**Kick-off: power stock feeder**

Our dealers supply joinery shops that still push timber past spindle moulders and planers by hand. That gives an uneven finish and puts fingers near the cutter. We need a four-roller, variable-speed power stock feeder, 400 a year, priced in the middle of the market.

**Feeding**
- Speed changes without steps while running, from 3.5 m/min or slower to 16 m/min or faster.
- It feeds both ways with the same grip.
- The rollers may pull with 950 N. Drive, structure and locked stand must take that.
- Stock is 10 to 200 mm thick and 200 mm long or more, with steps of up to 15 mm. Planed faces must not be marked.
- It must also press stock against an upright fence.

**Fitting and setting**
- It bolts to the host table with four M12 bolts on 108 by 90 mm.
- The head must hang anywhere from 320 to 640 mm from the centre of that pattern.
- Everyday settings need no tools. Raising or extending the head takes no more than 100 N of hand force.
- Height above the table is 900 mm at most when feeding flat stock. Target mass is 70 kg.

**Supply and surroundings**
- 0.75 kW, 400 V three-phase, from the host machine's 16 A socket. The host's contactor and emergency stop cut it. Electrical work follows IEC 60204-1.
- Dry workshops, 5 to 40 °C, with fine dust and chips.
- A dealer's fitter must replace worn rollers with hand tools, without opening the drive.

**Our shop**

We machine and assemble woodworking attachments in small batches. We have no thread grinder, and our gear cutter makes only plain cylindrical teeth. The volume will not pay for large permanent tools.

**Design reasoning**

**What 950 N at the tyres asks of the drive**

I take rollers of 120 mm. One meets a 15 mm step 41° from its lowest point; an 80 mm roller would meet it at 51° and push the board back harder. The pull makes 950 × 0.06 = 57 N m at the rollers. Natural rubber tyres are meant to protect planed faces.

The motor gives 750 W / 147 rad/s = 5.1 N m at 1,400 rpm. The fastest feed is the hard case, because the reduction is then least.

**Speed without steps**

A frequency inverter would have to slow the motor to about 300 rpm for 3.5 m/min if 1,400 rpm gave 16. The motor's own fan hardly cools there, and dealers would have electronics to service in dust. Change gears give steps. I choose a wide belt between two split pulleys.

The belt is 22 by 8 mm, in 26° grooves on 120 mm pulleys. Its outside radius runs from 25 to 58 mm. Taken 2 mm further in, that is 56/23 = 2.43 to 1 each way. Each sliding cone moves 2 × 33 × tan 13° = 15.2 mm. The fixed cones lie on opposite sides, so the belt stays square as it shifts.

A spring closes the motor's pulley. At 5.2 N/mm it gives 236 N at the slowest feed and 156 N at the fastest. A dial closes the other pulley through a brass Tr48 × 3 screw and a steel sleeve, in 5.1 turns. The 1.2° lead locks itself. The sliding cones run on dry acetal bushes, so no grease reaches the belt.

**From an upright belt shaft to four level rollers**

The motor stands upright and the roller axes lie level, so the drive must turn a corner as well as reduce. Bevel gears would need further spur pairs for 40:1. One worm does both. Our cutter cannot make a throated wheel, so I buy one: bronze, module 2, 40 teeth, 50 mm centres, rated 75 N m at 1,400 rpm. Two chain stages of 12 to 16 teeth follow, and the total is 40 × (16/12)² = 71.1.

- The wheel needs 57/1.78 = 32 N m, or about 38 with chain losses.
- At an estimated worm efficiency of 0.66, the worm needs 38/(40 × 0.66) = 1.44 N m.
- At the fastest feed the motor needs 1.44 × 2.43 = 3.5 N m before belt losses, against 5.1.

The worm runs in a 6201 and a 6203 bearing, the wheel's shaft in a 6001 and a 6203. Wedged stock is another matter: at the slowest feed the rated motor could put 5.1 × 2.43 × 40 × 0.66 = 327 N m on the wheel if the belt held. A 4 mm spring pin in the output sprocket shears at 5.62 kN × 15 mm = 84 N m. That is above the wheel's 75 N m rating, so it guards against breakage, not against wear.

**Rollers that pull alike both ways**

Springing the whole head would lift all four rollers when one meets a step. Each roller therefore has its own 20 mm of travel. A straight slide would change the chain's centres by almost 3 mm, so each roller hangs on a cast-iron case that swings 47.1 mm about its drive shaft.

On such an arm the pull changes the pressure. With the rollers set 3 mm down, the change is (73 − 45)/45.3 = 0.6 of the pull. If all cases trailed the same way, grip would differ between forward and reverse. I point two each way, so the gains and losses change places when the feed reverses.

Each spring is 8 N/mm. It gives 80 N with the case on its stop and about 230 N at full lift. Whole chain links set roller pitches of 162, 155 and 130 mm. They look uneven, but a 200 mm piece always has a roller on it.

**A stand that reaches, turns and lies down**

A fixed bracket cannot serve both table and fence. A column carries a sliding arm, and swivel, tilt and head turn follow at its end. Both tubes are 58 mm with a 5 mm wall. At full reach the swivel stands 565 mm out from the arm's sleeve, so 950 N across it gives 537 N m / 10,170 mm³ = 53 MPa and about 0.9 mm of bend. A 40 mm tube with the same wall would bend 3 mm.

- **Lift:** a Tr18 × 4 screw on a thrust bearing. An estimated 1,400 N, with the sleeves cocked at full reach, needs about 2.7 N m, or 37 N at the grip.
- **Reach:** a rack and a 10-tooth pinion. 650 N × 10 mm = 6.5 N m, or 82 N on the handwheel's rim.
- **Holding the reach:** with loose tube fits the clamp round the arm may hold only 440 N, so a lever on an M8 screw locks the pinion too, for 950 N × 10 mm = 9.5 N m. At an estimated friction of 0.12, on radii of 10 and 13 mm, the screw must press with 3.4 kN, which takes about 60 N on the lever.
- **Turning of the arm:** a pull across the arm turns it with 950 × 0.353 = 335 N m, or 12.2 kN at the rack's foot. Three M5 screws would hold some 3 kN of that by friction, so the rack is let 2.5 mm into the arm. At the shortest reach 78 mm of it is in the bracket, and the slot's side bears 12.2 kN / (78 × 1.8 mm) = 87 MPa.
- **Turning of the bracket:** a 10 mm key slides in the column's keyway, because the lift clamp alone would not hold the feed's torque. Full reach asks for 950 × 0.72 = 684 N m, or 24.9 kN at the key. A key 50 mm long would bear 415 MPa, above the 355 at which the column yields. This one is 140 mm long, almost the bracket's height, and bears 24.9 kN / (130 × 1.5 mm) = 128 MPa.

Six sliding-bar handles lock swing, lift, reach, swivel, tilt and head turn.

**Castings without large tools**

At 400 a year a die for the 636 mm housing will not pay. It is sand cast in aluminium A356, with 1.2° draft and 2 mm on most machined faces. It carries the belt box, gear case, chain room and roller pivots in one piece, so their bores share one datum. Base, bracket, elbow, knuckle and collar are sand-cast iron, and most are slit to clamp. Shafts are turned. Sheet covers are laser cut, with bends only on the chain covers. Only the dial, the handwheels and the tyres need a permanent mould. The worm is case-hardened and its flanks are lapped and polished, since we cannot grind them.

Motor, switch, belt, chains, bearings, seals, worm wheel and most sprockets are bought.

**Supply and dust**

A four-core 1.5 mm² cable hangs free behind the head, with slack for its turning. It enters the switch box through a gland. A cam switch gives forward, off and reverse. A thermal protector forms the star point and stays open until the supply is cut. The earth core has its own screw on the frame.

The gear runs in sealed oil with a spring-closed breather. The belt box is vented through a mesh, and dust falls out through floor holes.

**Order of build and service**

Once stop pins and liners are pressed in, the gear goes into the housing, then the four swing units, rear chains and tensioners. The motor, already on its neck and pulley, is lowered through the loose belt. The belt is drawn into its groove through a rear window and lifted over the worm's shaft. Dial, rollers and covers follow. The stand is built separately, and the head is closed into its collar last.

Each roller comes off with two M8 screws from the front. Changing the belt is slower: the head rests on the table and the lift raises the motor. A sheared pin is reached behind the rear cover.

**Check against the brief**

- **Speed:** met by calculation, 3.05 to 18.1 m/min without slip, stepless.
- **Same grip both ways:** met by the layout with stock under all four rollers, to be tested; missed for a short piece under one roller, whose pressure rises one way and falls the other. Case chains geared 73/60 instead of 12/16 would even it, but need a slower gear and larger cases, set further apart: does the buyer want that?
- **950 N, drive and structure:** motor, arm and lift key hold by calculation, as does the worm wheel up to the 1,400 rpm of its rating; its faster running and the spring's hold on the belt are to be tested. The column keeps 2 mm of wall under its keyway, where the twist gives 684 N m / (2 × 2,206 mm² × 2 mm) = 78 MPa of shear; the bending from pull and weight must still be added to that.
- **950 N, locked stand:** missed. The tilt cone holds an estimated 110 N m, or 110/0.262 = 420 N at the tyres. The swing clamp holds about 300 N m, or some 420 N at full reach. The reach holds by estimate, once its pinion is locked too. The screw that clamps the head's roll about the arm must take 950 × 0.353 = 335 N m, which is to be tested. The collar that locks the head's turn must take 950 × 0.105 = 100 N m; what its short hand bar can clamp has to be worked out before release. Toothed faces would hold more but set angles in steps. With smooth clamps, heavy cuts need short reach and light roller pressure, and the cones may need a tap to release. So tilt and swivel must get bought toothed rings for 950 × 0.262 = 249 N m, on plain spigots against the 950 × 0.306 = 291 N m that tips the swivel; swing and head turn still set fine angles. The swing clamp needs a deeper jaw with more hand screws, worked out for 684 N m on the loosest tube.
- **Stock thickness:** met; the tyres go from table level to 238 mm.
- **Stock length:** met; the longest pitch is 162 mm.
- **15 mm steps:** met; 17 mm of travel is left after a 3 mm setting.
- **No marks:** to be tested.
- **Fence:** met; turned, tilted and lowered 100 mm, the tyres cover 12 to 72 mm above the table.
- **Bolt pattern:** met, four 13 mm holes on 108 by 90 mm.
- **Head position:** met, 283 to 721 mm to the swivel.
- **No tools:** met for everyday settings once toothed rings replace the cones, which may need a tap. Rolling the head about the arm needs a hexagon key.
- **Hand force:** met by estimate, 37 and 82 N.
- **Height:** met, 790 mm.
- **Mass:** missed; the estimate is 78 kg against 70, and the stronger stand adds to it. Thinner castings would weaken the clamps: will the buyer accept more?
- **Supply:** met, 0.75 kW at 400 V through a 16 A plug.
- **IEC 60204-1, dust and temperature:** to be tested.
- **Roller change:** met.
- **Volume:** the processes suit 400 a year.
- **Price:** not costed.

**Rollers stronger than their stand**

The toothed rings and the swing clamp's deeper jaw with its extra screws aren't yet in the model that follows. Both hold up its release, and so do the open sums for the head's collar and the column and the two questions to the buyer.

design.py (build123d, millimetres) builds the pieces and their assembly, and ends with product, the parts list, where each made piece names the folder of its shop programs. Its other words: bodies: what moves as one, the first standing still; joins: how the copies of a body hold; joints: a tree, each at 0 in the pose drawn; holds_by: the pair that keeps a setting, or hand, or load; stops: copies that meet at the end of a range; couples: gears, screws, belts and cables; followers: pushed along until they touch; springs: their two ends; cables: drawn only; order: each copy with the way it comes from, and how far; show: about six seconds of the product at work; stands: false if it is held, hung or bolted down; mounted: what a wall, door or bench holds; yearly: how many are made in a year; spec: the ratings, loads, sizes and flows of such a product; drives: what moves each axis; tools: tool points with their payload. Part 1 of 4:

FILE: design.py
"""Four-roller power stock feeder with a belt variator, on a column stand."""
import math
from functools import cache
from itertools import accumulate

from build123d import *


DRAFT = 1.2  # on sand castings
STOCK = 2  # left on a cast face that is machined
LEAD = 0.8  # chamfer at the mouth of a seat
EDGE = 0.4  # chamfer on a cut edge that a hand meets
PITCH = {3: 0.5, 4: 0.7, 5: 0.8, 6: 1, 8: 1.25, 10: 1.5, 12: 1.75}  # ISO coarse threads
TAP_DRILL = {3: 2.5, 4: 3.3, 5: 4.2, 6: 5, 8: 6.8, 10: 8.5, 12: 10.2}
CLEAR = {3: 3.4, 4: 4.5, 5: 5.5, 6: 6.6, 8: 9, 10: 11, 12: 13}
CIRCLIP = {15: (14.3, 1, 3.6, 2.2), 30: (28.6, 1.5, 5, 3.5)}  # DIN 471: groove, thickness, lug, band
BEARING = {6001: (12, 28, 8), 6201: (12, 32, 10), 6202: (15, 35, 11), 6203: (17, 40, 12), 6906: (30, 47, 9)}
KEY, KEY_SEAT, KEY_TOP = 5, 3, 2.3  # DIN 6885 key for shafts of 15 and 17: width, depth in the shaft, depth in the hub
WASHER = 2.5  # thickness of an M12 or M14 washer
UP, DOWN, LEFT, RIGHT, FRONT, BACK = (0, 0, 1), (0, 0, -1), (-1, 0, 0), (1, 0, 0), (0, -1, 0), (0, 1, 0)
ON = (Align.CENTER, Align.CENTER, Align.MIN)


def polar(r, angle):
    return r * math.cos(math.radians(angle)), r * math.sin(math.radians(angle))


def offset_by(point, r, angle):
    return tuple(p + q for p, q in zip(point, polar(r, angle)))


# ---- Pose
base_turn, arm_y, arm_z, elbow_x = 4, 62, 388, -488
swivel_turn, tilt_turn, tilt_drop = 36, 2, 91
neck_x, neck_y = 50, 108  # motor axis from where swivel and tilt cross

# ---- Tubes
tube_bore, tube_d, tube_wall = 58, 57.96, 5
column_l, column_foot = 560, 100
lift_down, lift_up = 105, 203  # low enough to feed along the fence
lift_key_w, lift_key_h, lift_key_l, lift_key_z = 10, 8, 140, -20  # cut from key steel, almost as long as the bracket is high: it carries the feed's torque from the bracket to the column
keyway_w, keyway_deep = lift_key_w + 0.1, 3  # in the column
lift_key_back = keyway_deep - tube_bore / 2 - 0.3 - lift_key_h  # the floor of the bracket's keyway, which the key is screwed to
key_screw_x, key_screw_z, key_screw_sink = -43, -65, (1, 13.2)  # below the lead screw's nut, and its head lies under the cast face; how far outside the head the countersink starts, and how wide
arm_l, arm_start = 720, -444
reach_in, reach_out = 212, 230.5
rack_w, rack_l, rack_seat, rack_module, rack_pitch_z = 12, 510, 26.5, 2, -37  # let into the arm, so that it keeps the arm from turning
rack_flat = (arm_start + arm_l - rack_l - 1, arm_start + arm_l + 12)
rack_gaps = range(-40, 38)  # the uncut end is the arm's stop
arm_access_d, arm_spot = 9.5, 24.3
pinion_teeth, pinion_shift, pinion_x, pinion_w = 10, 0.4, 29, 16
rack_screws = [pinion_x + (k + 0.5) * math.pi * rack_module for k in (-32, 2, 36)]  # each in the middle of a tooth
pinion_r = rack_module * pinion_teeth / 2
pinion_z = rack_pitch_z - pinion_r - pinion_shift * rack_module

# ---- Base
base_holes = [(x, y) for x in (-54, 54) for y in (-45, 45)]  # 108 x 90 pattern for M12
plate_h, base_h, band_z, base_blend = 22, 181, (143, 174), 3.5
base_lug = (-55, 154)  # x and z of the clamp screw
base_lug_y, base_lug_r = 33, 17
saw_d, slit = 125, 3
base_saw, base_cross_slit, base_cross_x = (-34, 194), (128, 132), -26  # where the slitting saw stops
base_back_saw = (-32, 66)  # frees the rear jaw, so that a hand closes the clamp

# ---- Thrust ball bearing 51102 of the lift
LIFT_BEARING_BORE = 15  # bore of the shaft washer
LIFT_BEARING_OD = 28  # outside diameter of the housing washer
LIFT_BEARING_H = 9  # height
LIFT_BEARING_HB = 16  # bore of the housing washer, clear of the shaft
LIFT_BEARING_R = 0.3  # smallest corner radius of the washers
LIFT_BEARING_BALL = 4.762  # ball diameter
LIFT_BEARING_N = 12  # balls

# ---- Cap, lead screw and handwheels
screw_x, screw_d, screw_lead, screw_l, wheel_bore = -56, 18, 4, 347, 15  # Tr18 x 4
nut_d, nut_l, nut_way, nut_seat = 24, 30, 25, 12  # bronze nut, pressed up against a shoulder in the bracket
cap_z, cap_h, cap_seat, cap_set_z, cap_dimple = 645, 20, 15, 8, 5
cap_recess_d, cap_floor, screw_play = 29, 13.5, 0.5  # the screw hangs on a thrust bearing, sunk in the cap with the 0.5 all round that its housing washer needs
cap_recess = WASHER + screw_play
wheel_r, grip_r, grip_turn, grip_z, wheel_pin_z, hub_l = 87, 73, 50, 55, 11, 26
wheel_parting = [(0, 11), (19.5, 11), (71, 36), (110, 36)]  # underside of the spokes
grip_l, grip_shoulder, grip_wall, grip_washer, grip_bore, grip_well = 65.5, 50, 4.5, 1.6, 10.2, 16.5

# ---- Cross bracket, from the column's axis at the arm's height
sleeve_x, sleeve_af, bracket_z = (-153, 56), 80, (-91, 52)
lift_lock, reach_lock = (27, -46, 24), (-133, -1, 27)  # where the washers bear
nut_z, lug_y = (-25, 45), -18  # the nut's boss and the reach clamp share their front and their underside
pinion_face, pinion_floor, pinion_foot, pinion_groove_y = 116, 50, -78, 100
pinion_journal, pinion_pilot, pinion_groove_r, rack_slot = 26, 10, 10, (12.2, 40.5)
strip_x, strip_t, arm_relief = (35, 50), 1.5, (58.5, 97)  # the arm's tail bears on a PTFE strip, and the bore is relieved round it
reach_relief, lift_saw = -91, (-76, 8)
hollow_x, hollow_y, hollow_z = (-118, -75), -2, 16  # the reach clamp is cored behind its front wall, so that a hand closes its jaws
label_x, label_sink = (-116, -75), 1.5  # sunk panel on the sleeve's shoulder

# ---- Elbow, knuckle and collar
cone_big, cone_small, cone_l, cone_gap = 48.85, 43.25, 32, 1.5
elbow_z, elbow_end, elbow_floor = (-47, 25), 123, 44
elbow_screw, elbow_seat, elbow_saw, elbow_relief, elbow_pad_y = (101, -45), -22, (97, -74), 43, -43
knuckle_top, knuckle_mouth, knuckle_face, knuckle_pad = tilt_drop + elbow_z[0] - cone_gap, 36, -35, 19
collar_bore, collar_r, collar_h, collar_gap, collar_ear = 75, 56, 15, 1, 24
collar_lock_x, collar_bolt_x, collar_lock_y = -66, 58, 40  # the lock stands far enough back for its bar to miss the neck flange
collar_screws = [(collar_lock_x, collar_lock_y, 12, 26), (collar_bolt_x, collar_ear, 10, 18)]  # where the head bears, thread, seat
collar_shoulder = knuckle_mouth + cone_gap - neck_y
handle_d, handle_l, handle_bar_z, stud_long, stud_short, stud_thread, handle_centre = 20, 64, 45, 62, 50, 32, 4
bar_d, bar_l, bar_hole = 9.5, 170, 9.7
short_bar_l = 80  # of the collar's lock: it goes right round between switch box and housing, however the head is turned

# ---- Head, from the motor's axis at the collar; the rollers face -y
chain_pitch, chain_roller, chain_plate, tooth_w = 9.525, 6.35, 8.26, 5.3  # ISO 606 06B-1
roller_d, roller_w, roller_y, roller_z = 120, 60, -135, -202
teeth_out, teeth_pivot, teeth_case, teeth_roller = 12, 16, 12, 16
case_links, rear_links, chain_ease = 24, (45, 36, 30, 62), 0.15  # the shafts stand chain_ease closer than a taut chain would have them
dial_x, worm_a, out_z = -250, 50, -173
out_x = dial_x + worm_a


def centres(links, a, b):
    free = links - (a + b) / 2
    return chain_pitch / 4 * (free + math.sqrt(free ** 2 - 2 * ((a - b) / math.pi) ** 2)) - chain_ease


# The sprocket cases hang flat and two each way, so that pressure and pull are the same in both directions of feed
case_l, case_drop, case_y, case_side, roller_lift = round(centres(case_links, teeth_case, teeth_roller), 1), 16, -48, [1, -1, 1, -1], 20
case_slope = math.degrees(math.asin(case_drop / case_l))
case_swing = case_slope + math.degrees(math.asin((roller_lift - case_drop) / case_l))
case_turn = [-case_slope if side > 0 else 180 + case_slope for side in case_side]
pivot_level = roller_z + case_drop
pivot_steps = [math.sqrt(centres(links, teeth, teeth_pivot) ** 2 - drop ** 2) for links, teeth, drop in zip(rear_links, (teeth_out, teeth_out, teeth_pivot, teeth_pivot), (out_z - pivot_level, out_z - pivot_level, 0, 0))]
pivots = [(round(out_x + x, 2), pivot_level) for x in (-pivot_steps[0], *accumulate(pivot_steps[1:]))]
roller_x = [offset_by(pivot, case_l, turn)[0] for pivot, turn in zip(pivots, case_turn)]
stop_r, stop_d, stop_deep, stop_slot_w = 27, 8, 16, 10  # a pin in a slot ends each roller's travel
stops = [offset_by(pivot, stop_r, turn + side * case_swing / 2) for pivot, turn, side in zip(pivots, case_turn, case_side)]
hood_x, hood_half, hood_r, hood_z, hood_top, hood_foot, hood_wall = -75, 222, 94, -167, -102, -214, 4.5
hood_front, hood_back, wall_y = -124, 92, (-34, -26)
belly_z, belly_r, foot_relief = -228, 30, 34  # the chain room reaches lower than the hood's feet, and one foot is relieved for the first case
parting_y = sum(wall_y) / 2
foot_x, foot_top, brush_screw_x, brush_screw_y = 294, -203, 298.5, (-109, -55)
holder_top, holder_seat_y, holder_seat_w = hood_foot + 0.5, -45, 20  # milled seat of the brush holders
ribs, rib_t = [(-270, -146, 30, 4), (round((pivots[1][0] + pivots[2][0]) / 2), -168, 52, 46)], 6  # x, foot, reach at the top and at the foot
front_boss = (-210, -173)  # on the gear case, between the first two rollers
box_x, box_y, box_z, room_z, box_wall = (-331, 77), (-118, 92), (-120, -65), (-115, -71), 7
box_stock = 3.5  # milled off the box's top, which is cast thick enough to feed its screw bosses
opening_d, cover_screws, cover_boss_z = 130, [(x, y) for x in (-56, 56) for y in (-62, 62)], -80
dish_r, dish_deep = 65, 4  # the floor is sunk under the sprung cone
belt_window = (-300, -75, -110, -76)  # in the rear wall, to guide the belt into its grooves
mesh_x, mesh_z, mesh_size, mesh_t, mesh_sink, mesh_pitch, mesh_eye = -128, -84, (386, 24), 0.8, 1.5, 6, 1.8
mesh_screws = [mesh_x + x for x in (-181, 0, 181)]
cover_t, rear_screws = 2, [(hood_x - 240, -129), (hood_x + 240, -129), (-56, -84)]
boss_y, sleeve_d, liner_t, spot_d = (-34, 38), 30, 2, 48  # pivot bosses with their lined bushes
liner_d = sleeve_d + 2 * liner_t
spring_d, spring_wire, spring_coils, spring_l, spring_free, spring_sink = 24, 2.5, 5, 42, 52, 3
case_pad, spring_lean = (45, 48), 30  # the spring's foot on the case, by radius and angle; it leans along the foot's way
spring_seat, spring_ways = spring_d + 1, [90 + side * spring_lean for side in case_side]
spring_lines = [polar(1, lean) for lean in spring_ways]
spring_feet = [offset_by(pivot, case_pad[0], turn + side * case_pad[1]) for pivot, turn, side in zip(pivots, case_turn, case_side)]
spring_tops = [offset_by(foot, spring_l, lean) for foot, lean in zip(spring_feet, spring_ways)]

# ---- Worm gear
# The tyres' greatest pull is 38 N m at the wheel, which is sold for 75. If wedged stock locks the rollers, the output sprocket's pin shears at 84 N m
worm_module, wheel_teeth, wheel_w, wheel_d, worm_pd, worm_l = 2, 40, 16, 86, 20, 40
worm_lead = math.pi * worm_module
worm_seal_z, worm_clip_z, worm_top_z, worm_low_z = -122.5, -124.8, -137, -215  # undersides of seal, circlip and bearings
worm_mouth_z = worm_low_z + BEARING[6201][2]
gear_face, gear_bore, gear_screws, gear_cover_half = 34, 88, [(x, z) for x in (-37, 37) for z in (-37, 37)], 46
gear_room_y, gear_pad_x, sump_z = (-26, 24), (-272, out_x + gear_cover_half + 1), -220
level_at, breather_at, drain_z, plug_seat = (-261, out_z - 4), (-261, -152), belly_z + 0.5, 18
worm_well_z = worm_low_z - 2
drains = [(out_x, sump_z), (dial_x, worm_well_z)]  # x and floor: the sump, and the well under the worm, through whose hole an anvil backs the worm while its fixed cone goes on
out_front_y, out_back_y = -30, 26  # front faces of the output shaft's bearings
out_mouth_y = out_front_y + BEARING[6001][2]
sprocket_y, chain_y, shaft_end_y, case_chain_z = 48.2, (55, 71), 78, 16
sprocket_end = chain_y[1] + tooth_w / 2
shear_y = sum(chain_y) / 2

# ---- Shear pin ISO 8752 of the output sprocket, 11.24 kN in double shear
SHEAR_PIN_D = 4  # nominal diameter: that of the drilled hole
SHEAR_PIN_L = 24  # length
SHEAR_PIN_WALL = 0.8  # wall thickness
SHEAR_PIN_CHAMFER = 0.75  # length of the tapered ends
SHEAR_PIN_SLOT = 0.48  # slot width, fitted

# ---- Rear chains: shaft to shaft, and the plane that each runs in. Shaft 0 is the gear's output
shaft_at = [(out_x, out_z), *pivots]
shaft_turn = [0, *[turn + 30 * steps for turn, steps in zip(case_turn, (2, 1, 2, 1))]]
shaft_teeth = [teeth_out, *[teeth_pivot] * 4]
chain_runs = [(0, 1, 0), (0, 2, 1), (2, 3, 0), (3, 4, 1)]
tensioner_d, tensioner_throw, tensioner_l, tensioner_boss, tensioner_thread = 32, 8, 35, 11, 18
tensioner_foot = 8  # a spacer lifts each over the gear cover
tensioned = {0: -286, 1: -143, 3: 79}  # the long chains, and the x at which an eccentric bears under the upper strand

# ---- Variator
belt_z, belt_w, belt_h, belt_r, groove = -94, 22, 8, (25, 58), 13  # belt's outside radius at the motor and at the dial
pulley_r, pulley_rim, pulley_bore, pulley_hub, pulley_flat = 60, 2.5, 15, 30, 16
pulley_t = pulley_rim + (pulley_r - pulley_flat) * math.tan(math.radians(groove))
fixed_hub, sliding_hub, hub_step, long_key = 6, 28, (16.3, 1), 56
cone_bush_d, bush_press, sliding_key = 23, 0.09, KEY + 0.3  # the acetal bushes run dry; the press and heat close their bore and keyway, so both are cut wide enough to slide then, on the shaft and its DIN 6885 key
bush_flange_r, bush_flange_t, bush_flats, hub_slot = 14.8, 4, 24, 24.1  # a bush drives its cone by the flats of its flange, in a slot across the hub
pressed_d, track_d, seated_d, sliding_d = 17.01, 16.95, 15.03, 14.82  # both pulley shafts: under the bearing, up to the shoulder, under the fixed cone (s6) and under the sliding cone
pulley_back = [belt_w / 2 + (pulley_r - r) * math.tan(math.radians(groove)) + pulley_rim for r in belt_r]  # from the belt's middle
shift = 2 * (belt_r[1] - belt_r[0]) * math.tan(math.radians(groove))
belt_spring_d, belt_spring_wire, belt_spring_coils, belt_spring_l, belt_spring_free, cup_t = 40, 3.5, 6, 40, 85, 4
cup_z = belt_z - pulley_back[0] - belt_spring_l
thrust_z, thrust_h = belt_z + pulley_back[1] + hub_step[1], BEARING[6906][2]
cover_top, cover_edge, cover_room, cover_boss, cover_seat, cover_parting, cover_spigot = -48, -51, -58, -18, -57, -60, -69
flange_r, flange_seam, flange_gate = 74, 1, 74.2
# The dial turns a captive screw, and the sleeve rises inside the cover: so the dial keeps its height, and passes 2 under the tilt lock at every speed
control_d, control_pitch, control_top, control_foot, control_hollow = 48, 3, -17.5, -52, (17, -33)
control_deep, control_floors = 1.75, (0.96, 1.06)  # Tr48 x 3: depth of its groove, and the floor's width in screw and sleeve
control_bore, control_neck, control_lip, control_flange, dial_pilot = 64, 58, -22, 3, 20
guide_z, guide_dog, guide_slot, guide_deep, guide_thread = -52, 4, 4.1, 3, 14  # a dog screw in a slot keeps the sleeve from turning, and ends its travel
dial_r, dial_top, dial_floor, dial_plate_r = 45, -12, -14.5, 33
dial_screws = [polar(25, a) for a in (80, 260)]
plate_t, index_r, index_arc, index_thread, index_z = 1, 63, (-16, 26), 6, -44
index_screws = [polar(index_r, a) for a in index_arc]

# ---- Motor and neck
frame_z, fin_r, frame_r, cowl_r, cowl_z = (40, 200), 73, 62, 76.5, (184, 243, 261)
neck_sink, neck_foot_screws = 18, [(x, y) for x in (-25, 25) for y in (-25, 25)]
motor_screws = [polar(62, a) for a in range(35, 360, 90)]
neck_flange_z, cowl_screws, cowl_screw_z = 32, (90, 210, 330), 192
switch_box = ((-52, 52), (80, 140), (22, 190))
switch_at, gland_at, board_z, lead_z, pad_y = (24, 112), (102, 35), 137, 168, 66
earth_at, protector_at, protector_screw = (-18, pad_y, 96), (12, pad_y, 104), (-5, pad_y, 104)  # under the lid
lid_screws = [(x, z) for x in (-45, 45) for z in (66, 128)]

# ---- Roller and supporter, from the sprocket case's floor towards the front
case_plate, case_rim, case_boss, case_collar, case_sleeve, case_nut, case_seat = 11, 23.5, 4.8, 11.9, 93, 9, 0.5
case_r, case_room, case_gap, pivot_bush_d = (29.5, 37.5), (24.5, 32.5), (15, 39), 21
guard_t, guard_bend, guard_wing, guard_foot, guard_hole = 2, 1.5, (11, 43), 13.5, 33.6  # cover of the case's chain
guard_screws, guard_lug, guard_thread, guard_sink = [polar(30.5, a) for a in (92, -92)], 5.5, 7.5, 6.72
supporter_z, supporter_face, supporter_bore, pilot_d, spigot_d = (7, 64), 57, 20, 30, 24
roller_screw_r, roller_thread, star_t, sprocket_screw_r = 24, 17, 0.8, 15.8
hub_d, hub_seat_d, hub_web, hub_boss = 84, 70, (30, 36), 41  # web and screw bosses, from the roller's back
roller_back = case_y - roller_y - roller_w
roller_turn = [teeth * 360 / teeth_roller for teeth in (4, -6, 9, -6)]


def along(point, way, x_dir=None):
    """The place at point whose z axis points along way."""
    return Location(Plane(origin=point, z_dir=way, x_dir=x_dir))


def outline(points, plane=Plane.XY, r=0):
    with BuildSketch(plane) as sketch:
        with BuildLine():
            Polyline(*points, close=True)
        make_face()
        if r:
            fillet(sketch.vertices(), r)
    return sketch.sketch


def half(points):
    """A half section of (radius, z) points, to revolve about z."""
    return outline(points, Plane.XZ)


def panel(u0, u1, v0, v1, r, plane=Plane.XY):
    return outline([(u0, v0), (u1, v0), (u1, v1), (u0, v1)], plane, r)


def pillow(x, y, bulge_x, bulge_y, r, plane=Plane.XY):
    """A rectangular flange whose sides bulge."""
    with BuildSketch(plane) as sketch:
        with BuildLine():
            for s in (1, -1):
                ThreePointArc((s * x, -y), (s * (x + bulge_x), 0), (s * x, y))
                ThreePointArc((-x, s * y), (0, s * (y + bulge_y)), (x, s * y))
        make_face()
        fillet(sketch.vertices(), r)
    return sketch.sketch


def link(r0, r1, length, plane=Plane.XY):
    """Two circles, at the origin and at x = length, and their tangents."""
    a = math.degrees(math.acos((r0 - r1) / length))
    (x0, y0), (x1, y1) = polar(r0, a), polar(r1, a)
    with BuildSketch(plane) as sketch:
        with BuildLine():
            ThreePointArc((x0, y0), (-r0, 0), (x0, -y0))
            Line((x0, -y0), (length + x1, -y1))
            ThreePointArc((length + x1, -y1), (length + r1, 0), (length + x1, y1))
            Line((length + x1, y1), (x0, y0))
        make_face()
    return sketch.sketch


def octagon(af, flat, plane=Plane.XY, centre=(0, 0), crest=0.0, r=3):
    """Eight sides, af across; the two that the parting line crosses rise by crest."""
    a, (u, v) = af / 2, centre
    side = [(a - crest, -flat), *([(a, 0)] if crest else []), (a - crest, flat), (flat, a), (-flat, a)]
    with BuildSketch(plane) as sketch:
        with BuildLine():
            Polyline(*[(u + s * x, v + s * y) for s in (1, -1) for x, y in side], close=True)
        make_face()
        fillet([p for p in sketch.vertices() if abs(p.Y - v) > 1], r)
    return sketch.sketch


def drafted(sketch, way, up, down, edge=0.0, draft=DRAFT):
    """A sketch on the parting plane, drawn out to both sides with draft and rounded edges."""
    normal = Face(sketch.face().outer_wire()).normal_at()
    place = along(sketch.face().center(), normal)
    face = place.inverse() * Face(sketch.face().outer_wire())
    with BuildPart() as part:
        for amount, pull in ((up, Vector(way)), (down, -Vector(way))):
            if amount:
                solid = Solid.extrude_taper(face, (0, 0, amount), draft)
                add(place * (solid if pull.dot(normal) > 0 else solid.mirror(Plane.XY)))
                if edge:
                    fillet(part.faces().sort_by(Axis((0, 0, 0), pull))[-1].edges(), edge)
    return part.part


def slab(low, high):
    """What lies between two levels, with draft to both sides of the plane x = 0."""
    return drafted(panel(-90, 90, low, high, 0, Plane.YZ), RIGHT, 80, 80)


def turned(points):
    with BuildPart() as part:
        revolve(half(points), Axis.Z)
    return part.part


def bore(points, way, d, depth, lead=0.0):
    """Flat-bottomed holes from points along way, with a chamfer at the mouth."""
    mouth = [(d / 2 + lead, 0), (d / 2, lead)] if lead else [(d / 2, 0)]
    with Locations(*[along(p, way) for p in points]):
        add(turned([(0, 0), *mouth, (d / 2, depth), (0, depth)]), mode=Mode.SUBTRACT)


def pilot_depth(m, depth):
    return depth + math.ceil(2 * PITCH[m])


def tapped(points, way, m, depth):
    """Blind tapped holes, with the drilled hole and its point under the thread."""
    r, deep = TAP_DRILL[m] / 2, pilot_depth(m, depth)
    with Locations(*[along(p, way) for p in points]):
        add(turned([(0, 0), (m / 2, 0), (m / 2, depth), (r, depth), (r, deep), (0, deep + 0.6 * r)]), mode=Mode.SUBTRACT)


def keyseat(r, z0, z1):
    """A round-ended seat for a key, on the +x side of a shaft along z."""
    with BuildSketch(Plane.YZ.offset(r - KEY_SEAT)) as sketch:
        with Locations((0, (z0 + z1) / 2)):
            SlotOverall(z1 - z0, KEY, rotation=90)
    extrude(sketch.sketch, KEY, mode=Mode.SUBTRACT)


def keyway(d, wide=KEY):
    Box(d / 2 + KEY_TOP, wide, 200, align=(Align.MIN, Align.CENTER, Align.CENTER), mode=Mode.SUBTRACT)


def clip_groove(d, z, r):
    """Points of a DIN 471 groove whose lower side is at z, in a shaft of radius r."""
    root, thick = CIRCLIP[d][0] / 2, CIRCLIP[d][1] + 0.1
    return [(r, z), (root, z), (root, z + thick), (r, z + thick)]


def gear(module, teeth, moved, backlash, plane=Plane.XY):
    """Involute teeth of 20 degrees, one of them on +x; moved is their profile shift."""
    r, pressure = module * teeth / 2, math.radians(20)
    base, tip, root = r * math.cos(pressure), r + (1 + moved) * module, r - (1.25 - moved) * module
    involute = lambda a: math.tan(a) - a
    side = lambda q: math.degrees((math.pi / 2 + 2 * moved * math.tan(pressure)) / teeth - backlash / 2 / r + involute(pressure) - involute(math.acos(min(base / q, 1))))
    radii = [max(base, root) + (tip - max(base, root)) * k / 4 for k in range(5)]
    with BuildSketch(plane) as sketch:
        with BuildLine():
            for a in [360 * k / teeth for k in range(teeth)]:
                for s in (-1, 1):
                    Spline(*[polar(q, a + s * side(q)) for q in radii])
                    if root < base:
                        Line(polar(root, a + s * side(root)), polar(base, a + s * side(base)))
                ThreePointArc(polar(tip, a - side(tip)), polar(tip, a), polar(tip, a + side(tip)))
                ThreePointArc(polar(root, a + side(root)), polar(root, a + 180 / teeth), polar(root, a + 360 / teeth - side(root)))
        make_face()
    return sketch.sketch


def thread_groove(r, deep, floor, flank, lead, crest=0.0):
    """One turn of a right-hand trapezoidal groove in a rod of radius r, or in a bore if deep is negative; it starts on +x at z = 0. A rod's crests are chamfered to the depth crest."""
    slope, mouth = math.tan(math.radians(flank)), r + math.copysign(0.2, deep)
    wide = floor / 2 + (abs(deep) - crest) * slope
    side = [(r - deep, floor / 2), *([(r - crest, wide), (mouth, wide + crest + 0.2)] if crest else [(mouth, wide + 0.2 * slope)])]
    section = half([*[(q, -z) for q, z in side], *side[::-1]])
    return Solid.sweep(section.face(), Wire([Edge.make_helix(lead, lead, r)]), is_frenet=True)


# ======== Stand

@cache
def base_casting():
    with BuildPart() as part:
        extrude(pillow(73, 61, 7, 5, 14, Plane.XY.offset(-3)), plate_h + 3, taper=2)
        fillet(part.faces().sort_by(Axis.Z)[-1].edges(), 4)
        add(drafted(panel(-100, 100, -3, plate_h, 0, Plane.XZ), BACK, 70, 70), mode=Mode.INTERSECT)
        loft([octagon(105, 28.5, Plane.XY.offset(15), crest=0.7), octagon(91, 25, Plane.XY.offset(band_z[0] + 3), crest=0.7)])
        fillet([edge for edge in part.edges(Select.NEW) if edge.center().Z < plate_h + 1], base_blend)
        with BuildPart() as band:
            extrude(octagon(96, 26, Plane.XY.offset(band_z[0] - 5), crest=0.7), 50)
            revolve(half([(0, band_z[0] - 5), (40, band_z[0] - 5), (58, band_z[0] + 2), (58, band_z[1] - 2), (47, band_z[1] + 3), (44.5, base_h + 4), (0, base_h + 4)]), Axis.Z, mode=Mode.INTERSECT)
            add(drafted(panel(-70, 70, 100, base_h + 3, 0, Plane.XZ), BACK, 60, 60), mode=Mode.INTERSECT)
        add(drafted(link(base_lug_r, base_lug_r, 22, Plane.XZ.shift_origin((base_lug[0], 0, base_lug[1]))), BACK, base_lug_y + STOCK, base_lug_y, 2))
    return part.part


base_core = [(44, -5), (39.5, 84), (24, 92), (24, column_foot + STOCK), (tube_bore / 2 - STOCK, column_foot + STOCK + 2), (tube_bore / 2 - STOCK, base_h + 5)]


def make_base():
    with BuildPart() as part:
        add(base_casting())
        revolve(half([(0, base_core[0][1]), *base_core, (0, base_core[-1][1])]), Axis.Z, mode=Mode.SUBTRACT)
        split(bisect_by=Plane.XY, keep=Keep.TOP)
        split(bisect_by=Plane.XY.offset(base_h), keep=Keep.BOTTOM)
        bore([(0, 0, base_h)], DOWN, tube_bore, base_h - column_foot, LEAD)
        bore([(x, y, plate_h + 1) for x, y in base_holes], DOWN, CLEAR[12], plate_h + 2)
        bore([(base_lug[0], base_lug_y, base_lug[1])], BACK, 36, 4)
        bore([(base_lug[0], base_lug_y, base_lug[1])], FRONT, CLEAR[12], base_lug_y)
        bore([(base_lug[0], 0, base_lug[1])], FRONT, 12, base_lug_y + 1)
        with BuildSketch(Plane.XZ):
            with Locations((base_saw[0] - 40, base_saw[1])):
                SlotCenterToCenter(80, saw_d)
        extrude(amount=slit / 2, both=True, mode=Mode.SUBTRACT)
        extrude(panel(-80, base_cross_x, -60, 60, 0, Plane.XY.offset(base_cross_slit[0])), base_cross_slit[1] - base_cross_slit[0], mode=Mode.SUBTRACT)
        bore([(*base_back_saw, base_cross_slit[0])], UP, saw_d, base_cross_slit[1] - base_cross_slit[0])
    return part.part


keyway_z = [arm_z + lift_key_z - column_foot + s * (travel + (lift_key_l - lift_key_w) / 2) for s, travel in ((-1, lift_down), (1, lift_up))]


def make_column():
    with BuildPart() as part:
        Cylinder(tube_d / 2, column_l, align=ON)
        Cylinder(tube_bore / 2 - tube_wall, column_l, align=ON, mode=Mode.SUBTRACT)
        chamfer([e for e in part.edges().filter_by(GeomType.CIRCLE) if e.radius > 25], LEAD)
        with BuildSketch(Plane.YZ.offset(keyway_deep - tube_bore / 2)):
            with Locations((0, sum(keyway_z) / 2)):
                SlotCenterToCenter(keyway_z[1] - keyway_z[0], keyway_w, rotation=90)  # its ends stop the lift
        extrude(amount=-keyway_deep, mode=Mode.SUBTRACT)
        with BuildSketch(Plane.YZ.offset(LEAD - tube_bore / 2)):
            with Locations((0, sum(keyway_z) / 2)):
                SlotCenterToCenter(keyway_z[1] - keyway_z[0], keyway_w, rotation=90)
        extrude(amount=-LEAD, taper=-45, mode=Mode.SUBTRACT)  # its edges are chamfered
    return part.part


def make_arm():
    with BuildPart() as part:
        with BuildSketch(Plane.YZ.offset(arm_start)):
            Circle(tube_d / 2)
            Circle(tube_bore / 2 - tube_wall, mode=Mode.SUBTRACT)
        extrude(amount=arm_l)
        chamfer(part.edges().filter_by(GeomType.CIRCLE).group_by(SortBy.RADIUS)[-1], LEAD)
        chamfer(part.edges().filter_by(GeomType.CIRCLE).group_by(SortBy.RADIUS)[0], EDGE)
        with BuildSketch(Plane.XY.offset(-rack_seat)):
            with Locations((sum(rack_flat) / 2, 0)):
                SlotCenterToCenter(rack_flat[1] - rack_flat[0], rack_w)
        extrude(amount=-3, mode=Mode.SUBTRACT)
        bore([(x, 0, tube_bore / 2) for x in rack_screws], DOWN, arm_access_d, tube_bore / 2 + arm_spot, LEAD)  # the rack's screws go in through these
        bore([(x, 0, 0) for x in rack_screws], DOWN, CLEAR[5], 30)
    return part.part


rack_backlash = 0.15


def make_rack():
    m, end = rack_module, arm_start + arm_l
    wide = lambda h: math.pi * m / 4 + rack_backlash / 2 + h * math.tan(math.radians(20))
    with BuildPart() as part:
        extrude(panel(end - rack_l, end, rack_pitch_z - m, -rack_seat, 0, Plane.XZ), rack_w / 2, both=True)
        with BuildSketch(Plane.XZ):
            with Locations(*[(pinion_x + k * math.pi * m, rack_pitch_z) for k in rack_gaps]):
                Polygon((-wide(m), -m), (wide(m), -m), (wide(-1.25 * m), 1.25 * m), (-wide(-1.25 * m), 1.25 * m), align=None)
        extrude(amount=rack_w, both=True, mode=Mode.SUBTRACT)
        bore([(x, 0, -rack_seat) for x in rack_screws], DOWN, 5, 13.5)
    return part.part


pinion_teeth_y = (arm_y - pinion_w / 2, arm_y + pinion_w / 2)
pinion_end = pinion_face + 0.5 + hub_l
pilot_r, journal_r, pinion_neck, pinion_tip, seat_r = pinion_pilot / 2 - 0.03, pinion_journal / 2 - 0.03, 8, rack_pitch_z - pinion_z + rack_module, wheel_bore / 2 - 0.02
pinion_profile = [(pilot_r - LEAD, pinion_floor - 10), (pilot_r, pinion_floor - 10 + LEAD), (pilot_r, pinion_floor + 0.2), (pinion_neck, pinion_floor + 0.2), (pinion_neck, pinion_teeth_y[0]), *[(pinion_tip, y) for y in pinion_teeth_y],
                  (pinion_neck, pinion_teeth_y[1]), (pinion_neck, 86), (pinion_tip, 86), (journal_r, 86.5), (journal_r, pinion_groove_y - 3), (pinion_groove_r, pinion_groove_y - 3), (pinion_groove_r, pinion_groove_y + 3),
                  (journal_r, pinion_groove_y + 3), (journal_r, pinion_face + 0.5), (seat_r, pinion_face + 0.5), (seat_r, pinion_end - LEAD), (seat_r - LEAD, pinion_end)]


def make_pinion_shaft():
    with BuildPart() as part:
        revolve(half([(0, pinion_profile[0][1]), *pinion_profile, (0, pinion_end)]), Axis.Z)
        bore([(0, 0, pinion_teeth_y[0])], UP, 40, pinion_w)
        extrude(gear(rack_module, pinion_teeth, pinion_shift, rack_backlash, Plane.XY.offset(pinion_teeth_y[0])), pinion_w)
        bore([(10, 0, pinion_face + 0.5 + wheel_pin_z)], LEFT, 5, 20)
    return part.part


@cache
def cap_casting():
    with BuildPart() as part:
        add(drafted(link(20.5, 36.5, -screw_x, Plane.XY.offset(-STOCK).shift_origin((screw_x, 0, -STOCK))), UP, cap_h + STOCK, 0, 2.5, 2))
        revolve(half([(0, cap_h), (28, cap_h), (26, cap_h + 2), (0, cap_h + 3)]), Axis.Z)
        with Locations((screw_x, 0, cap_h)):
            Cone(15, 14.5, STOCK, align=ON)
    return part.part


def make_cap():
    with BuildPart() as part:
        add(cap_casting())
        split(bisect_by=Plane.XY, keep=Keep.TOP)
        bore([(0, 0, 0)], UP, tube_bore, cap_seat, LEAD)
        bore([(screw_x, 0, cap_h)], UP, 32, 3)
        bore([(screw_x, 0, cap_floor)], UP, cap_recess_d, cap_h)
        bore([(screw_x, 0, 0)], UP, cap_recess_d, cap_recess)
        with Locations((0, 0, cap_h + 3)):
            Cone(0, cap_dimple / 2, 0.3 * cap_dimple, align=(Align.CENTER, Align.CENTER, Align.MAX), mode=Mode.SUBTRACT)
        bore([(screw_x, 0, 0)], UP, wheel_bore, cap_h)
        bore([(0, 40, cap_set_z)], FRONT, 8, 15)
    return part.part


screw_top = cap_floor + LIFT_BEARING_H + hub_l
screw_deep, screw_floor, screw_flank, screw_crest, screw_relief, screw_turns = 2.25, 1.35, 15, 0.3, 6, 86  # the thread lies open to the hand, so its crests are chamfered
screw_profile = [(6.5, -screw_l), (screw_d / 2, 2.5 - screw_l), (screw_d / 2, -screw_relief - 5.5), (6.5, -screw_relief - 3), (6.5, -2), (screw_d / 2, -2), (screw_d / 2, 0), (seat_r, 0), (seat_r, screw_top - LEAD), (seat_r - LEAD, screw_top)]


def make_lead_screw():
    turn = thread_groove(screw_d / 2, screw_deep, screw_floor, screw_flank, screw_lead, screw_crest)
    with BuildPart() as part:
        revolve(half([(0, -screw_l), *screw_profile, (0, screw_top)]), Axis.Z)
        with Locations(*[(0, 0, -screw_relief - screw_lead * k) for k in range(1, screw_turns + 1)]):
            add(turn, mode=Mode.SUBTRACT, clean=False)
        bore([(10, 0, screw_top - hub_l + wheel_pin_z)], LEFT, 5, 20)
    return part.part


nut_floor, nut_sink, nut_profile = 1.46, 2.5, [(nut_d / 2 + 0.03, 0), (nut_d / 2 + 0.03, nut_l - 1.5), (nut_d / 2 - 0.5, nut_l)]


def make_lead_nut():
    r = (screw_d - screw_lead) / 2
    with BuildPart() as part:
        revolve(half([(r, nut_sink), (r + nut_sink, 0), *nut_profile, (r + nut_sink, nut_l), (r, nut_l - nut_sink)]), Axis.Z)
        with Locations(*[(0, 0, screw_lead * k) for k in range(-1, nut_l // screw_lead + 2)]):
            add(thread_groove(r, -screw_deep, nut_floor, screw_flank, screw_lead), mode=Mode.SUBTRACT)
    return part.part


wheel_hub_profile = [(wheel_bore / 2 + 0.5, 0), (14, 0), (14, 3), (12, 3), (12, hub_l), (wheel_bore / 2, hub_l), (wheel_bore / 2, 0.5)]


def make_wheel_hub():
    with BuildPart() as part:
        revolve(half(wheel_hub_profile), Axis.Z)
        bore([(20, 0, wheel_pin_z)], LEFT, 5, 40)
    return part.part


@cache
def handwheel_moulding():
    (_, low), (hub_r, _), (rim_r, level), _ = wheel_parting
    with BuildPart() as part:
        revolve(half([(12, low), (hub_r, low), (rim_r, level), (78, level), (78, 48), (17, hub_l), (12, hub_l)]), Axis.Z)
        extrude(panel(-16, 16, -85, 85, 0), 60, taper=2, mode=Mode.INTERSECT)  # two spokes
        with Locations((grip_r, 0, 28)):
            Cone(12, 10.5, grip_z + 0.5 - 28, align=ON)
        revolve(half([(0, 0), *wheel_parting, (wheel_parting[-1][0], 0)]), Axis.Z, mode=Mode.SUBTRACT)
        revolve(half([(12, 3), (hub_r - 0.4, 3), (hub_r, low), (18.5, hub_l), (12, hub_l)]), Axis.Z)
        with BuildSketch(Plane.XZ):
            with BuildLine():
                Polyline((wheel_r, level), (wheel_r - 1.5, 50))
                ThreePointArc((wheel_r - 1.5, 50), (79, grip_z), (rim_r + 1.5, 50))
                Polyline((rim_r + 1.5, 50), (rim_r, level))
                ThreePointArc((rim_r, level), (79, 31), (wheel_r, level))
            make_face()
        revolve(axis=Axis.Z)
    return part.part


@cache
def grip_pocket():
    """Room for the grip's nut and screw."""
    with BuildPart() as part:
        with BuildSketch(Plane.XY.offset(20)):
            with Locations((grip_r, 0)):
                RegularPolygon(7.2, 6, major_radius=False, rotation=30)
        extrude(amount=grip_z + 0.5 - grip_wall - 20, taper=1)
        with Locations((grip_r, 0, grip_z + 0.5 - grip_wall)):
            Cone(4.25, 4.1, grip_wall, align=ON)
    return part.part


def make_handwheel():
    with BuildPart() as part:
        add(handwheel_moulding())
        add(grip_pocket(), mode=Mode.SUBTRACT)
        bore([(25, 0, wheel_pin_z)], LEFT, 5, 50)
    return part.part


grip_profile = [(7, 0), (7, 7), (8, 8), (10.5, 40), (10.5, grip_l - 1.5), (9, grip_l)]


def make_grip():
    with BuildPart() as part:
        revolve(half([(0, 0), *grip_profile, (0, grip_l)]), Axis.Z)
        bore([(0, 0, grip_l)], DOWN, grip_well, grip_l - grip_shoulder + 0.5)
        bore([(0, 0, 0)], UP, grip_bore, grip_l)
    return part.part


def arm_sleeve(x0, x1, y):
    """The eight-sided sleeve round the arm, drafted from the arm's level."""
    with BuildPart() as part:
        extrude(octagon(sleeve_af, 17, Plane.YZ.offset(x0 - 1), (y, 0), 0.5), x1 - x0 + 2)
        add(drafted(panel(x0, x1, y - 60, y + 60, 0), UP, 45, 45), mode=Mode.INTERSECT)
    return part.part


@cache
def bracket_casting():
    with BuildPart() as part:
        add(arm_sleeve(*sleeve_x, arm_y))
        with BuildPart(mode=Mode.SUBTRACT):
            add(drafted(panel(*label_x, 20, arm_y - 18, 2, Plane.XY.offset(sleeve_af / 2)), DOWN, 20, 0, draft=3))
            split(bisect_by=Plane((0, arm_y - 17, sleeve_af / 2), z_dir=(0, -1, 1)).offset(-label_sink), keep=Keep.TOP)
        revolve(half([(0, bracket_z[0]), (41, bracket_z[0]), (43, bracket_z[0] + 2), (45, 0), (44, 43), (41.5, 46), (41, bracket_z[1] + STOCK), (0, bracket_z[1] + STOCK)]), Axis.Z)
        add(drafted(octagon(93, 20), UP, 42, 20, 2))
        add(drafted(outline([(-29, -20), (-29, -56), (-18, -63), (18, -63), (lift_lock[0] + STOCK + 1, -56), (lift_lock[0] + STOCK + 1, -20)], r=4), UP, 41.5, 17, 2))  # lift clamp
        add(drafted(panel(-74, -25, lug_y, 50, 7), UP, nut_z[1], -nut_z[0], 2))  # lead screw's nut
        add(drafted(panel(-151, -50, lug_y, 40, 9), UP, reach_lock[2] + 1.5, -nut_z[0], 2))  # reach clamp
        add(drafted(panel(-30, 47, 10, 60, 4), UP, 39, 39, 2))
        add(drafted(panel(-22, 12, 30, 56, 4), UP, 0, 56, 2))  # web behind the column
        add(drafted(panel(sleeve_x[0] + 0.5, sleeve_x[1] - 0.5, arm_y - 15, arm_y + 15, 4), UP, 0, 57, 2))  # rack channel
        add(drafted(panel(pinion_x - 25, pinion_x + 23, 45, pinion_face + STOCK + 2, 6), UP, 0, -pinion_foot, 4))  # pinion's housing
        add(drafted(panel(pinion_x - 22, pinion_x + 15, 28, 60, 6), UP, 0, -pinion_foot - 6, 4))  # round its pilot
    return part.part


arm_core = [(27, sleeve_x[0] - 1), (27, hollow_x[0] - 2), (31, hollow_x[0] + 2), (31, sleeve_x[0] + 110), (27, sleeve_x[0] + 114), (27, sleeve_x[1] + 1)]


def reach_hollow():
    return drafted(panel(*hollow_x, hollow_y, arm_y, 6), UP, hollow_z, hollow_z, 4, 2)


def make_bracket():
    with BuildPart() as part:
        add(bracket_casting())
        split(bisect_by=Plane.XY.offset(bracket_z[1]), keep=Keep.BOTTOM)
        split(bisect_by=Plane.XZ.offset(-pinion_face), keep=Keep.TOP)
        bore([(0, 0, bracket_z[1])], DOWN, tube_bore, 150, LEAD)
        with Locations(along((0, arm_y, 0), RIGHT)):
            add(turned([(0, arm_core[0][1]), *arm_core, (0, arm_core[-1][1])]), mode=Mode.SUBTRACT)
        add(reach_hollow(), mode=Mode.SUBTRACT)
        bore([(sleeve_x[0], arm_y, 0)], RIGHT, tube_bore, 120, LEAD)
        bore([(sleeve_x[1], arm_y, 0)], LEFT, *arm_relief, LEAD)
        bore([(strip_x[0], arm_y, 0)], RIGHT, tube_bore + 2 * strip_t, strip_x[1] - strip_x[0])
        extrude(panel(arm_y - rack_slot[0] / 2, arm_y + rack_slot[0] / 2, -rack_slot[1], 0, 0, Plane.YZ), 160, both=True, mode=Mode.SUBTRACT)
        bore([(screw_x, 0, nut_z[1])], DOWN, screw_d + 1, 75)
        bore([(screw_x, 0, nut_seat)], DOWN, nut_way, 110)
        bore([(screw_x, 0, nut_seat)], UP, nut_d, nut_l)
        bore([(pinion_x, pinion_face, pinion_z)], FRONT, pinion_journal, pinion_face - pinion_floor, LEAD)
        bore([(pinion_x, pinion_floor, pinion_z)], FRONT, pinion_pilot, 12)
        bore([(pinion_x, pinion_groove_y, pinion_foot - 1)], UP, 8, 22)
        bore([(pinion_x + 25, pinion_groove_y, pinion_z)], LEFT, 8, 20)  # for the pinion's lock
        extrude(panel(lift_key_back, 0, -lift_key_w / 2, lift_key_w / 2, 0), 100, both=True, mode=Mode.SUBTRACT)  # keyway
        bore([(key_screw_x - key_screw_sink[0], 0, key_screw_z)], RIGHT, CLEAR[5], 12, (key_screw_sink[1] - CLEAR[5]) / 2)
        bore([reach_lock], UP, 26, 16)
        bore([reach_lock], DOWN, CLEAR[12], reach_lock[2])
        bore([reach_lock], DOWN, 12, 55)
        bore([lift_lock], RIGHT, 26, 20)
        bore([lift_lock], LEFT, CLEAR[12], lift_lock[0])
        bore([lift_lock], LEFT, 12, 66)
        extrude(panel(sleeve_x[0] - 1, reach_relief, lug_y - 1, arm_y, 0), slit / 2, both=True, mode=Mode.SUBTRACT)
        bore([(reach_relief, lug_y - 1, 0)], BACK, 10, arm_y - lug_y)
        with BuildSketch(Plane.YZ):
            with Locations((lift_saw[0], lift_saw[1] + 60)):
                SlotCenterToCenter(120, saw_d, rotation=90)
        extrude(amount=slit / 2, both=True, mode=Mode.SUBTRACT)
    return part.part


def make_lift_key():
    with BuildPart() as part:
        with BuildSketch():
            SlotOverall(lift_key_l, lift_key_w)
        extrude(amount=lift_key_h)
        chamfer(part.faces().sort_by(Axis.Z)[-1].edges(), EDGE)  # leads it into the column
        bore([(key_screw_z - lift_key_z, 0, 0)], UP, 5, lift_key_h)
    return part.part


def cone_socket(mouth):
    """Half section of the socket for a cone whose shoulder stands cone_gap outside the mouth; z runs into it."""
    radius = lambda depth: (cone_big - (cone_big - cone_small) * (depth + cone_gap) / cone_l) / 2 + 0.02
    return [(radius(0) + LEAD, mouth), (radius(LEAD), mouth + LEAD), (radius(cone_l), mouth + cone_l)]


def cone_pin(shoulder):
    return [(cone_big / 2, shoulder), (cone_small / 2 + 0.09, shoulder + cone_l - 1), (cone_small / 2 - 0.9, shoulder + cone_l)]


@cache
def elbow_casting():
    with BuildPart() as part:
        revolve(half([(0, elbow_z[0] - STOCK), (31, elbow_z[0] - STOCK), (32.3, 0), (19, elbow_z[1]), (18, elbow_z[1] + STOCK), (0, elbow_z[1] + STOCK)]), Axis.Z)
        add(arm_sleeve(27, elbow_end + STOCK + 1, 0))
        add(drafted(panel(5, 40, -24, 24, 4), UP, 21, 37, 3))
        add(drafted(outline([(54, -25), (57, -42), (92, -61), (119, -61), (119, -25)], r=9), UP, 35, 35, 2.5))  # clamp lug
        add(drafted(panel(elbow_relief - 14, elbow_relief + 18, elbow_pad_y, -30, 2), UP, 12, 12, 1))  # pad round the slit's end
    return part.part

def make_elbow():
    with BuildPart() as part:
        add(elbow_casting())
        split(bisect_by=Plane.XY.offset(elbow_z[0]), keep=Keep.TOP)
        split(bisect_by=Plane.YZ.offset(elbow_end), keep=Keep.BOTTOM)
        bore([(0, 0, elbow_z[1])], UP, 42, 4)
        revolve(half([(0, elbow_z[0]), *cone_socket(elbow_z[0]), (0, elbow_z[0] + cone_l)]), Axis.Z, mode=Mode.SUBTRACT)
        bore([(0, 0, elbow_z[0])], UP, CLEAR[12], 80)
        bore([(elbow_end, 0, 0)], LEFT, tube_bore, elbow_end - elbow_floor, LEAD)
        bore([(*elbow_screw, elbow_seat)], DOWN, 17.5, 20)
        bore([(*elbow_screw, 0)], DOWN, CLEAR[10], 30)
        bore([(*elbow_screw, 0)], UP, 10, 40)
        with BuildSketch():
            with Locations((elbow_saw[0] + 40, elbow_saw[1])):
                SlotCenterToCenter(80, saw_d)
        extrude(amount=slit / 2, both=True, mode=Mode.SUBTRACT)
        bore([(elbow_relief, -45, 0)], BACK, 10, 20)
    return part.part


@cache
def knuckle_casting():
    top, mouth = knuckle_top + STOCK, knuckle_mouth + STOCK
    with BuildPart() as part:
        revolve(half([(0, 0), (31, 0), (31, top - 0.5), (cone_big / 2 + STOCK, top + 0.5), (cone_small / 2 + STOCK, top + cone_l), (0, top + cone_l + 1.5)]), Axis.Z)
        with BuildSketch(Plane.YZ):
            with BuildLine():
                ThreePointArc((-30, 0), (-21, 22), (0, 31.5))
                Polyline((0, 31.5), (mouth - 9, 34), (mouth + 2, 34), (mouth + 2, 0), (-30, 0))
            make_face()
        revolve(axis=Axis.Y)
        with Locations(along((0, 0, 0), FRONT)):
            add(turned([(0, 0), (20, 0), (16, STOCK - knuckle_face), (0, STOCK - knuckle_face + 1)]))
        add(drafted(panel(knuckle_face + 1.5, 0, -knuckle_pad, knuckle_pad, 2, Plane.YZ), RIGHT, knuckle_pad, knuckle_pad, 1.5))  # square pad behind the tilt lock
        add(drafted(panel(-50, mouth + 1, -50, 90, 0, Plane.YZ), RIGHT, 40, 40), mode=Mode.INTERSECT)
    return part.part


def make_knuckle():
    with BuildPart() as part:
        add(knuckle_casting())
        revolve(half([(40, knuckle_top), *cone_pin(knuckle_top), (0, knuckle_top + cone_l), (0, 90), (40, 90)]), Axis.Z, mode=Mode.SUBTRACT)
        split(bisect_by=Plane.XZ.offset(-knuckle_mouth), keep=Keep.TOP)
        split(bisect_by=Plane.XZ.offset(-knuckle_face), keep=Keep.BOTTOM)
        with Locations(along((0, knuckle_mouth, 0), FRONT)):
            add(turned([(0, 0), *cone_socket(0), (0, cone_l)]), mode=Mode.SUBTRACT)
        bore([(0, knuckle_mouth, 0)], FRONT, CLEAR[12], 80)
        tapped([(0, 0, knuckle_top + cone_l)], DOWN, 12, 24)
    return part.part


@cache
def collar_casting(side):
    """Half a collar, behind (1) or in front of (-1) the neck."""
    with BuildPart() as part:
        with BuildSketch(mode=Mode.PRIVATE) as plan:
            Circle(collar_r)
            add(panel(collar_lock_x - 14, collar_bolt_x + 11, -collar_ear - 1.5, collar_ear + 1.5, 3))
            if side < 0:
                add(outline([(-neck_x - 22, collar_shoulder + 4), (-neck_x + 26, collar_shoulder + 4), (0, -40), (-neck_x - 4, -20)]))
            else:
                add(panel(collar_lock_x - 14, 0, 0, collar_lock_y + 1.5, 3))
            fillet([v for v in plan.vertices() if abs(abs(v.Y) - collar_ear - 1.5) < 0.01 and abs(v.X) < 58], 3)
            Circle(collar_bore / 2 - STOCK, mode=Mode.SUBTRACT)
            add(panel(-100, 100, *sorted((side * (collar_gap - STOCK), side * 100)), 0), mode=Mode.INTERSECT)
        add(drafted(plan.sketch, UP, collar_h + STOCK, collar_h))
        if side < 0:
            with Locations(along((-neck_x, collar_shoulder, 0), FRONT)):
                add(turned([(0, -38), (15, -37), (25, -12), (34, -8), (34, STOCK - 0.5), (cone_big / 2 + STOCK, STOCK + 0.5), (cone_small / 2 + STOCK, cone_l + STOCK), (0, cone_l + STOCK + 1.5)]))
    return part.part


collar_land = 92  # diameter of the face on which the neck's shoulder hangs


def collar_cuts(side):
    extrude(panel(-100, 100, *sorted((side * collar_gap, -side * 5)), 0), 20, both=True, mode=Mode.SUBTRACT)
    bore([(0, 0, collar_h)], UP, collar_land, 3)
    bore([(0, 0, collar_h)], DOWN, collar_bore, 40, LEAD)


def make_collar():
    with BuildPart() as part:
        add(collar_casting(-1))
        collar_cuts(-1)
        with Locations(along((-neck_x, collar_shoulder, 0), FRONT)):
            add(turned([(40, 0), *cone_pin(0), (0, cone_l), (0, 45), (40, 45)]), mode=Mode.SUBTRACT)
        tapped([(-neck_x, collar_shoulder - cone_l, 0)], BACK, 12, 24)
        for x, _, m, _ in collar_screws:
            bore([(x, 0, 0)], FRONT, m, 30)
    return part.part


def make_collar_strap():
    with BuildPart() as part:
        add(collar_casting(1))
        collar_cuts(1)
        for x, y, m, seat in collar_screws:
            bore([(x, y, 0)], BACK, seat, 20)
            bore([(x, y, 0)], FRONT, CLEAR[m], y)
    return part.part


def handle_profile(stud):
    return [(4.8, -stud), (6, 1.2 - stud), (6, -0.4), (6.4, 0), (handle_d / 2 - 0.5, 0), (handle_d / 2, 0.5), (handle_d / 2, handle_l - 2), (handle_d / 2 - 2, handle_l)]


def handle(stud):
    with BuildPart() as part:
        revolve(half([(0, -stud), *handle_profile(stud), (handle_centre / 2, handle_l), (0, handle_l - handle_centre * math.cos(math.radians(30)))]), Axis.Z)
        bore([(-15, 0, handle_bar_z)], RIGHT, bar_hole, 30)
    return part.part


def make_long_handle():
    return handle(stud_long)


def make_short_handle():
    return handle(stud_short)


bar_knob = [(bar_d / 2, -24), (3.8, -9), (5, -7.8), (5.5, -6), (5.5, -3.5), (4.7, -1.4), (3, 0)]


def lock_bar(length):
    with BuildPart() as part:
        revolve(half([(0, -length / 2), *[(r, -length / 2 - z) for r, z in bar_knob[::-1]], *[(r, length / 2 + z) for r, z in bar_knob], (0, length / 2)]), Axis.Z)
    return part.part


def make_bar():
    return lock_bar(bar_l)


def make_short_bar():
    return lock_bar(short_bar_l)


# ======== Head

def across(y):
    """The plane of x and z at that y."""
    return Plane.XZ.offset(-y)


def hood_section(y, inset, foot=None):
    """Down to the belly, or to foot."""
    with BuildSketch(across(y)) as sketch:
        with Locations((hood_x, hood_z)):
            SlotCenterToCenter(2 * hood_half, 2 * (hood_r - inset))
        add(panel(-500, 500, foot or belly_z + inset, hood_top - inset, 0), mode=Mode.INTERSECT)
        low, high = sketch.vertices().group_by(Axis.Y)[0], sketch.vertices().group_by(Axis.Y)[-1]
        fillet(high, 4)
        fillet([v for v in sketch.vertices() if v.Y < low[0].Y + 0.01], 4 if foot else belly_r - inset)
    return sketch.sketch


def hood_inset(y):
    return (abs(y - parting_y) - (parting_y - hood_front)) * math.tan(math.radians(DRAFT))


def belly_at(y):
    return belly_z + hood_inset(y)


@cache
def variator_box():
    grow = -hood_inset(parting_y)
    with BuildPart() as part:
        add(drafted(panel(box_x[0] - grow, box_x[1] + grow, box_z[0] - grow, box_z[1] + grow + box_stock, 3.5, across(parting_y)), BACK, box_y[1] - parting_y, parting_y - box_y[0]))
        add(drafted(panel(-dish_r - 6, dish_r + 6, box_z[0] - dish_deep - grow, room_z[0], 3.5, across(parting_y)), BACK, dish_r + 5 - parting_y, dish_r + 5 + parting_y))
    return part.part


def spring_block(top, lean):
    """What the upper end of a roller's spring is sunk in, seen from the front."""
    ends = [offset_by(offset_by(top, -spring_sink, lean), spring_d / 2 + 4, lean + a) for a in (90, -90)]
    return outline([*ends, *[(x, hood_top - 2) for x, _ in ends[::-1]]], across(wall_y[0]), 2)


@cache
def housing_body():
    """The outside of the casting, with the hood over the rollers."""
    deep = wall_y[0] - hood_front
    with BuildPart() as part:
        add(drafted(hood_section(parting_y, hood_inset(parting_y)), BACK, hood_back - parting_y, parting_y - hood_front))
        add(drafted(hood_section(hood_front, hood_wall, foot_top), BACK, deep, 0), mode=Mode.SUBTRACT)
        add(drafted(panel(hood_x - foot_x, hood_x + foot_x, belly_z - 20, foot_top + 10, 0, across(hood_front)), BACK, deep, 0), mode=Mode.SUBTRACT)
        add(drafted(panel(-500, 500, belly_z - 20, hood_foot, 0, across(hood_front)), BACK, deep, 0), mode=Mode.SUBTRACT)
        with Locations(along((pivots[0][0], hood_front, pivot_level), BACK)):
            Cone(foot_relief, foot_relief - 2, deep, align=ON, mode=Mode.SUBTRACT)
        add(variator_box())
        add(drafted(panel(mesh_x - 196, mesh_x + 196, mesh_z - 16, mesh_z + 14, 2, across(box_y[0])), BACK, mesh_sink, 0, draft=10), mode=Mode.SUBTRACT)
        with Locations(along((front_boss[0], wall_y[0], front_boss[1]), FRONT)):
            add(turned([(0, 0), (19, 0), (18, 7), (16.5, 8.5), (0, 8.5)]))
        with Locations(*[along((x, wall_y[0], z), FRONT) for x, z in pivots]):
            Cone(spot_d / 2 - 0.2, spot_d / 2 - 0.5, STOCK, align=ON)
        for top, lean in zip(spring_tops, spring_ways):
            add(drafted(spring_block(top, lean), FRONT, 32, 0))
        for x, foot, reach, toe in ribs:
            with BuildPart():
                add(drafted(panel(x - rib_t / 2, x + rib_t / 2, foot, room_z[0], 0, across(wall_y[0])), FRONT, reach, 0))
                split(bisect_by=Plane((x, wall_y[0] - toe, foot), z_dir=(0, 1, 1)), keep=Keep.TOP)
    return part.part


mesh_windows = [(a + 8, b - 8, mesh_z - 9, mesh_z + 9) for a, b in zip(mesh_screws, mesh_screws[1:])]


@cache
def belt_room():
    with BuildPart() as part:
        add(drafted(panel(box_x[0] + box_wall, box_x[1] - box_wall, box_y[0] + box_wall, box_y[1] - box_wall, 8, Plane.XY.offset(room_z[1])), DOWN, room_z[1] - room_z[0], 0, 3))
        with Locations(*[(x + u, v, cover_boss_z) for x in (0, dial_x) for u, v in cover_screws]):
            Cone(6, 6.5, room_z[1] - cover_boss_z, align=ON, mode=Mode.SUBTRACT)
        with Locations((0, 0, room_z[0] - dish_deep)):
            Cone(dish_r - 1, dish_r, dish_deep, align=ON)
        with Locations(along((rear_screws[2][0], box_y[1], rear_screws[2][1]), FRONT)):
            Cone(8, 7, box_wall + 4, align=ON, mode=Mode.SUBTRACT)
        add(drafted(panel(*belt_window, 6, across(box_y[1])), FRONT, box_wall + 2, 0))
        with Locations((0, 0, room_z[1] - 1), (dial_x, 0, room_z[1] - 1)):
            Cone(opening_d / 2 - STOCK - 1, opening_d / 2 - STOCK - 0.5, 14, align=ON)
        for window in mesh_windows:
            add(drafted(panel(*window, 4, across(box_y[0])), BACK, box_wall + 2, 0))
    return part.part


def pitch_r(teeth):
    return chain_pitch / 2 / math.sin(math.pi / teeth)


def run_of(k):
    a, b, _ = chain_runs[k]
    dx, dz = (q - p for p, q in zip(shaft_at[a], shaft_at[b]))
    return math.degrees(math.atan2(dz, dx)), math.hypot(dx, dz)


def tensioner_at(k):
    """The screw of an eccentric whose low side just meets the chain's upper strand, and the angle from there to its middle."""
    (turn, length), (a, b, _) = run_of(k), chain_runs[k]
    r = [pitch_r(shaft_teeth[s]) for s in (a, b)]
    out = turn + math.copysign(math.degrees(math.acos((r[0] - r[1]) / length)), shaft_at[b][0] - shaft_at[a][0])
    x, z = offset_by(shaft_at[a], r[0] - chain_plate / 2 - 1.4 - tensioner_d / 2 + tensioner_throw, out)
    return (tensioned[k], round(z - (tensioned[k] - x) / math.tan(math.radians(out)), 1)), out + 180


tensioners = [tensioner_at(k) for k in tensioned]
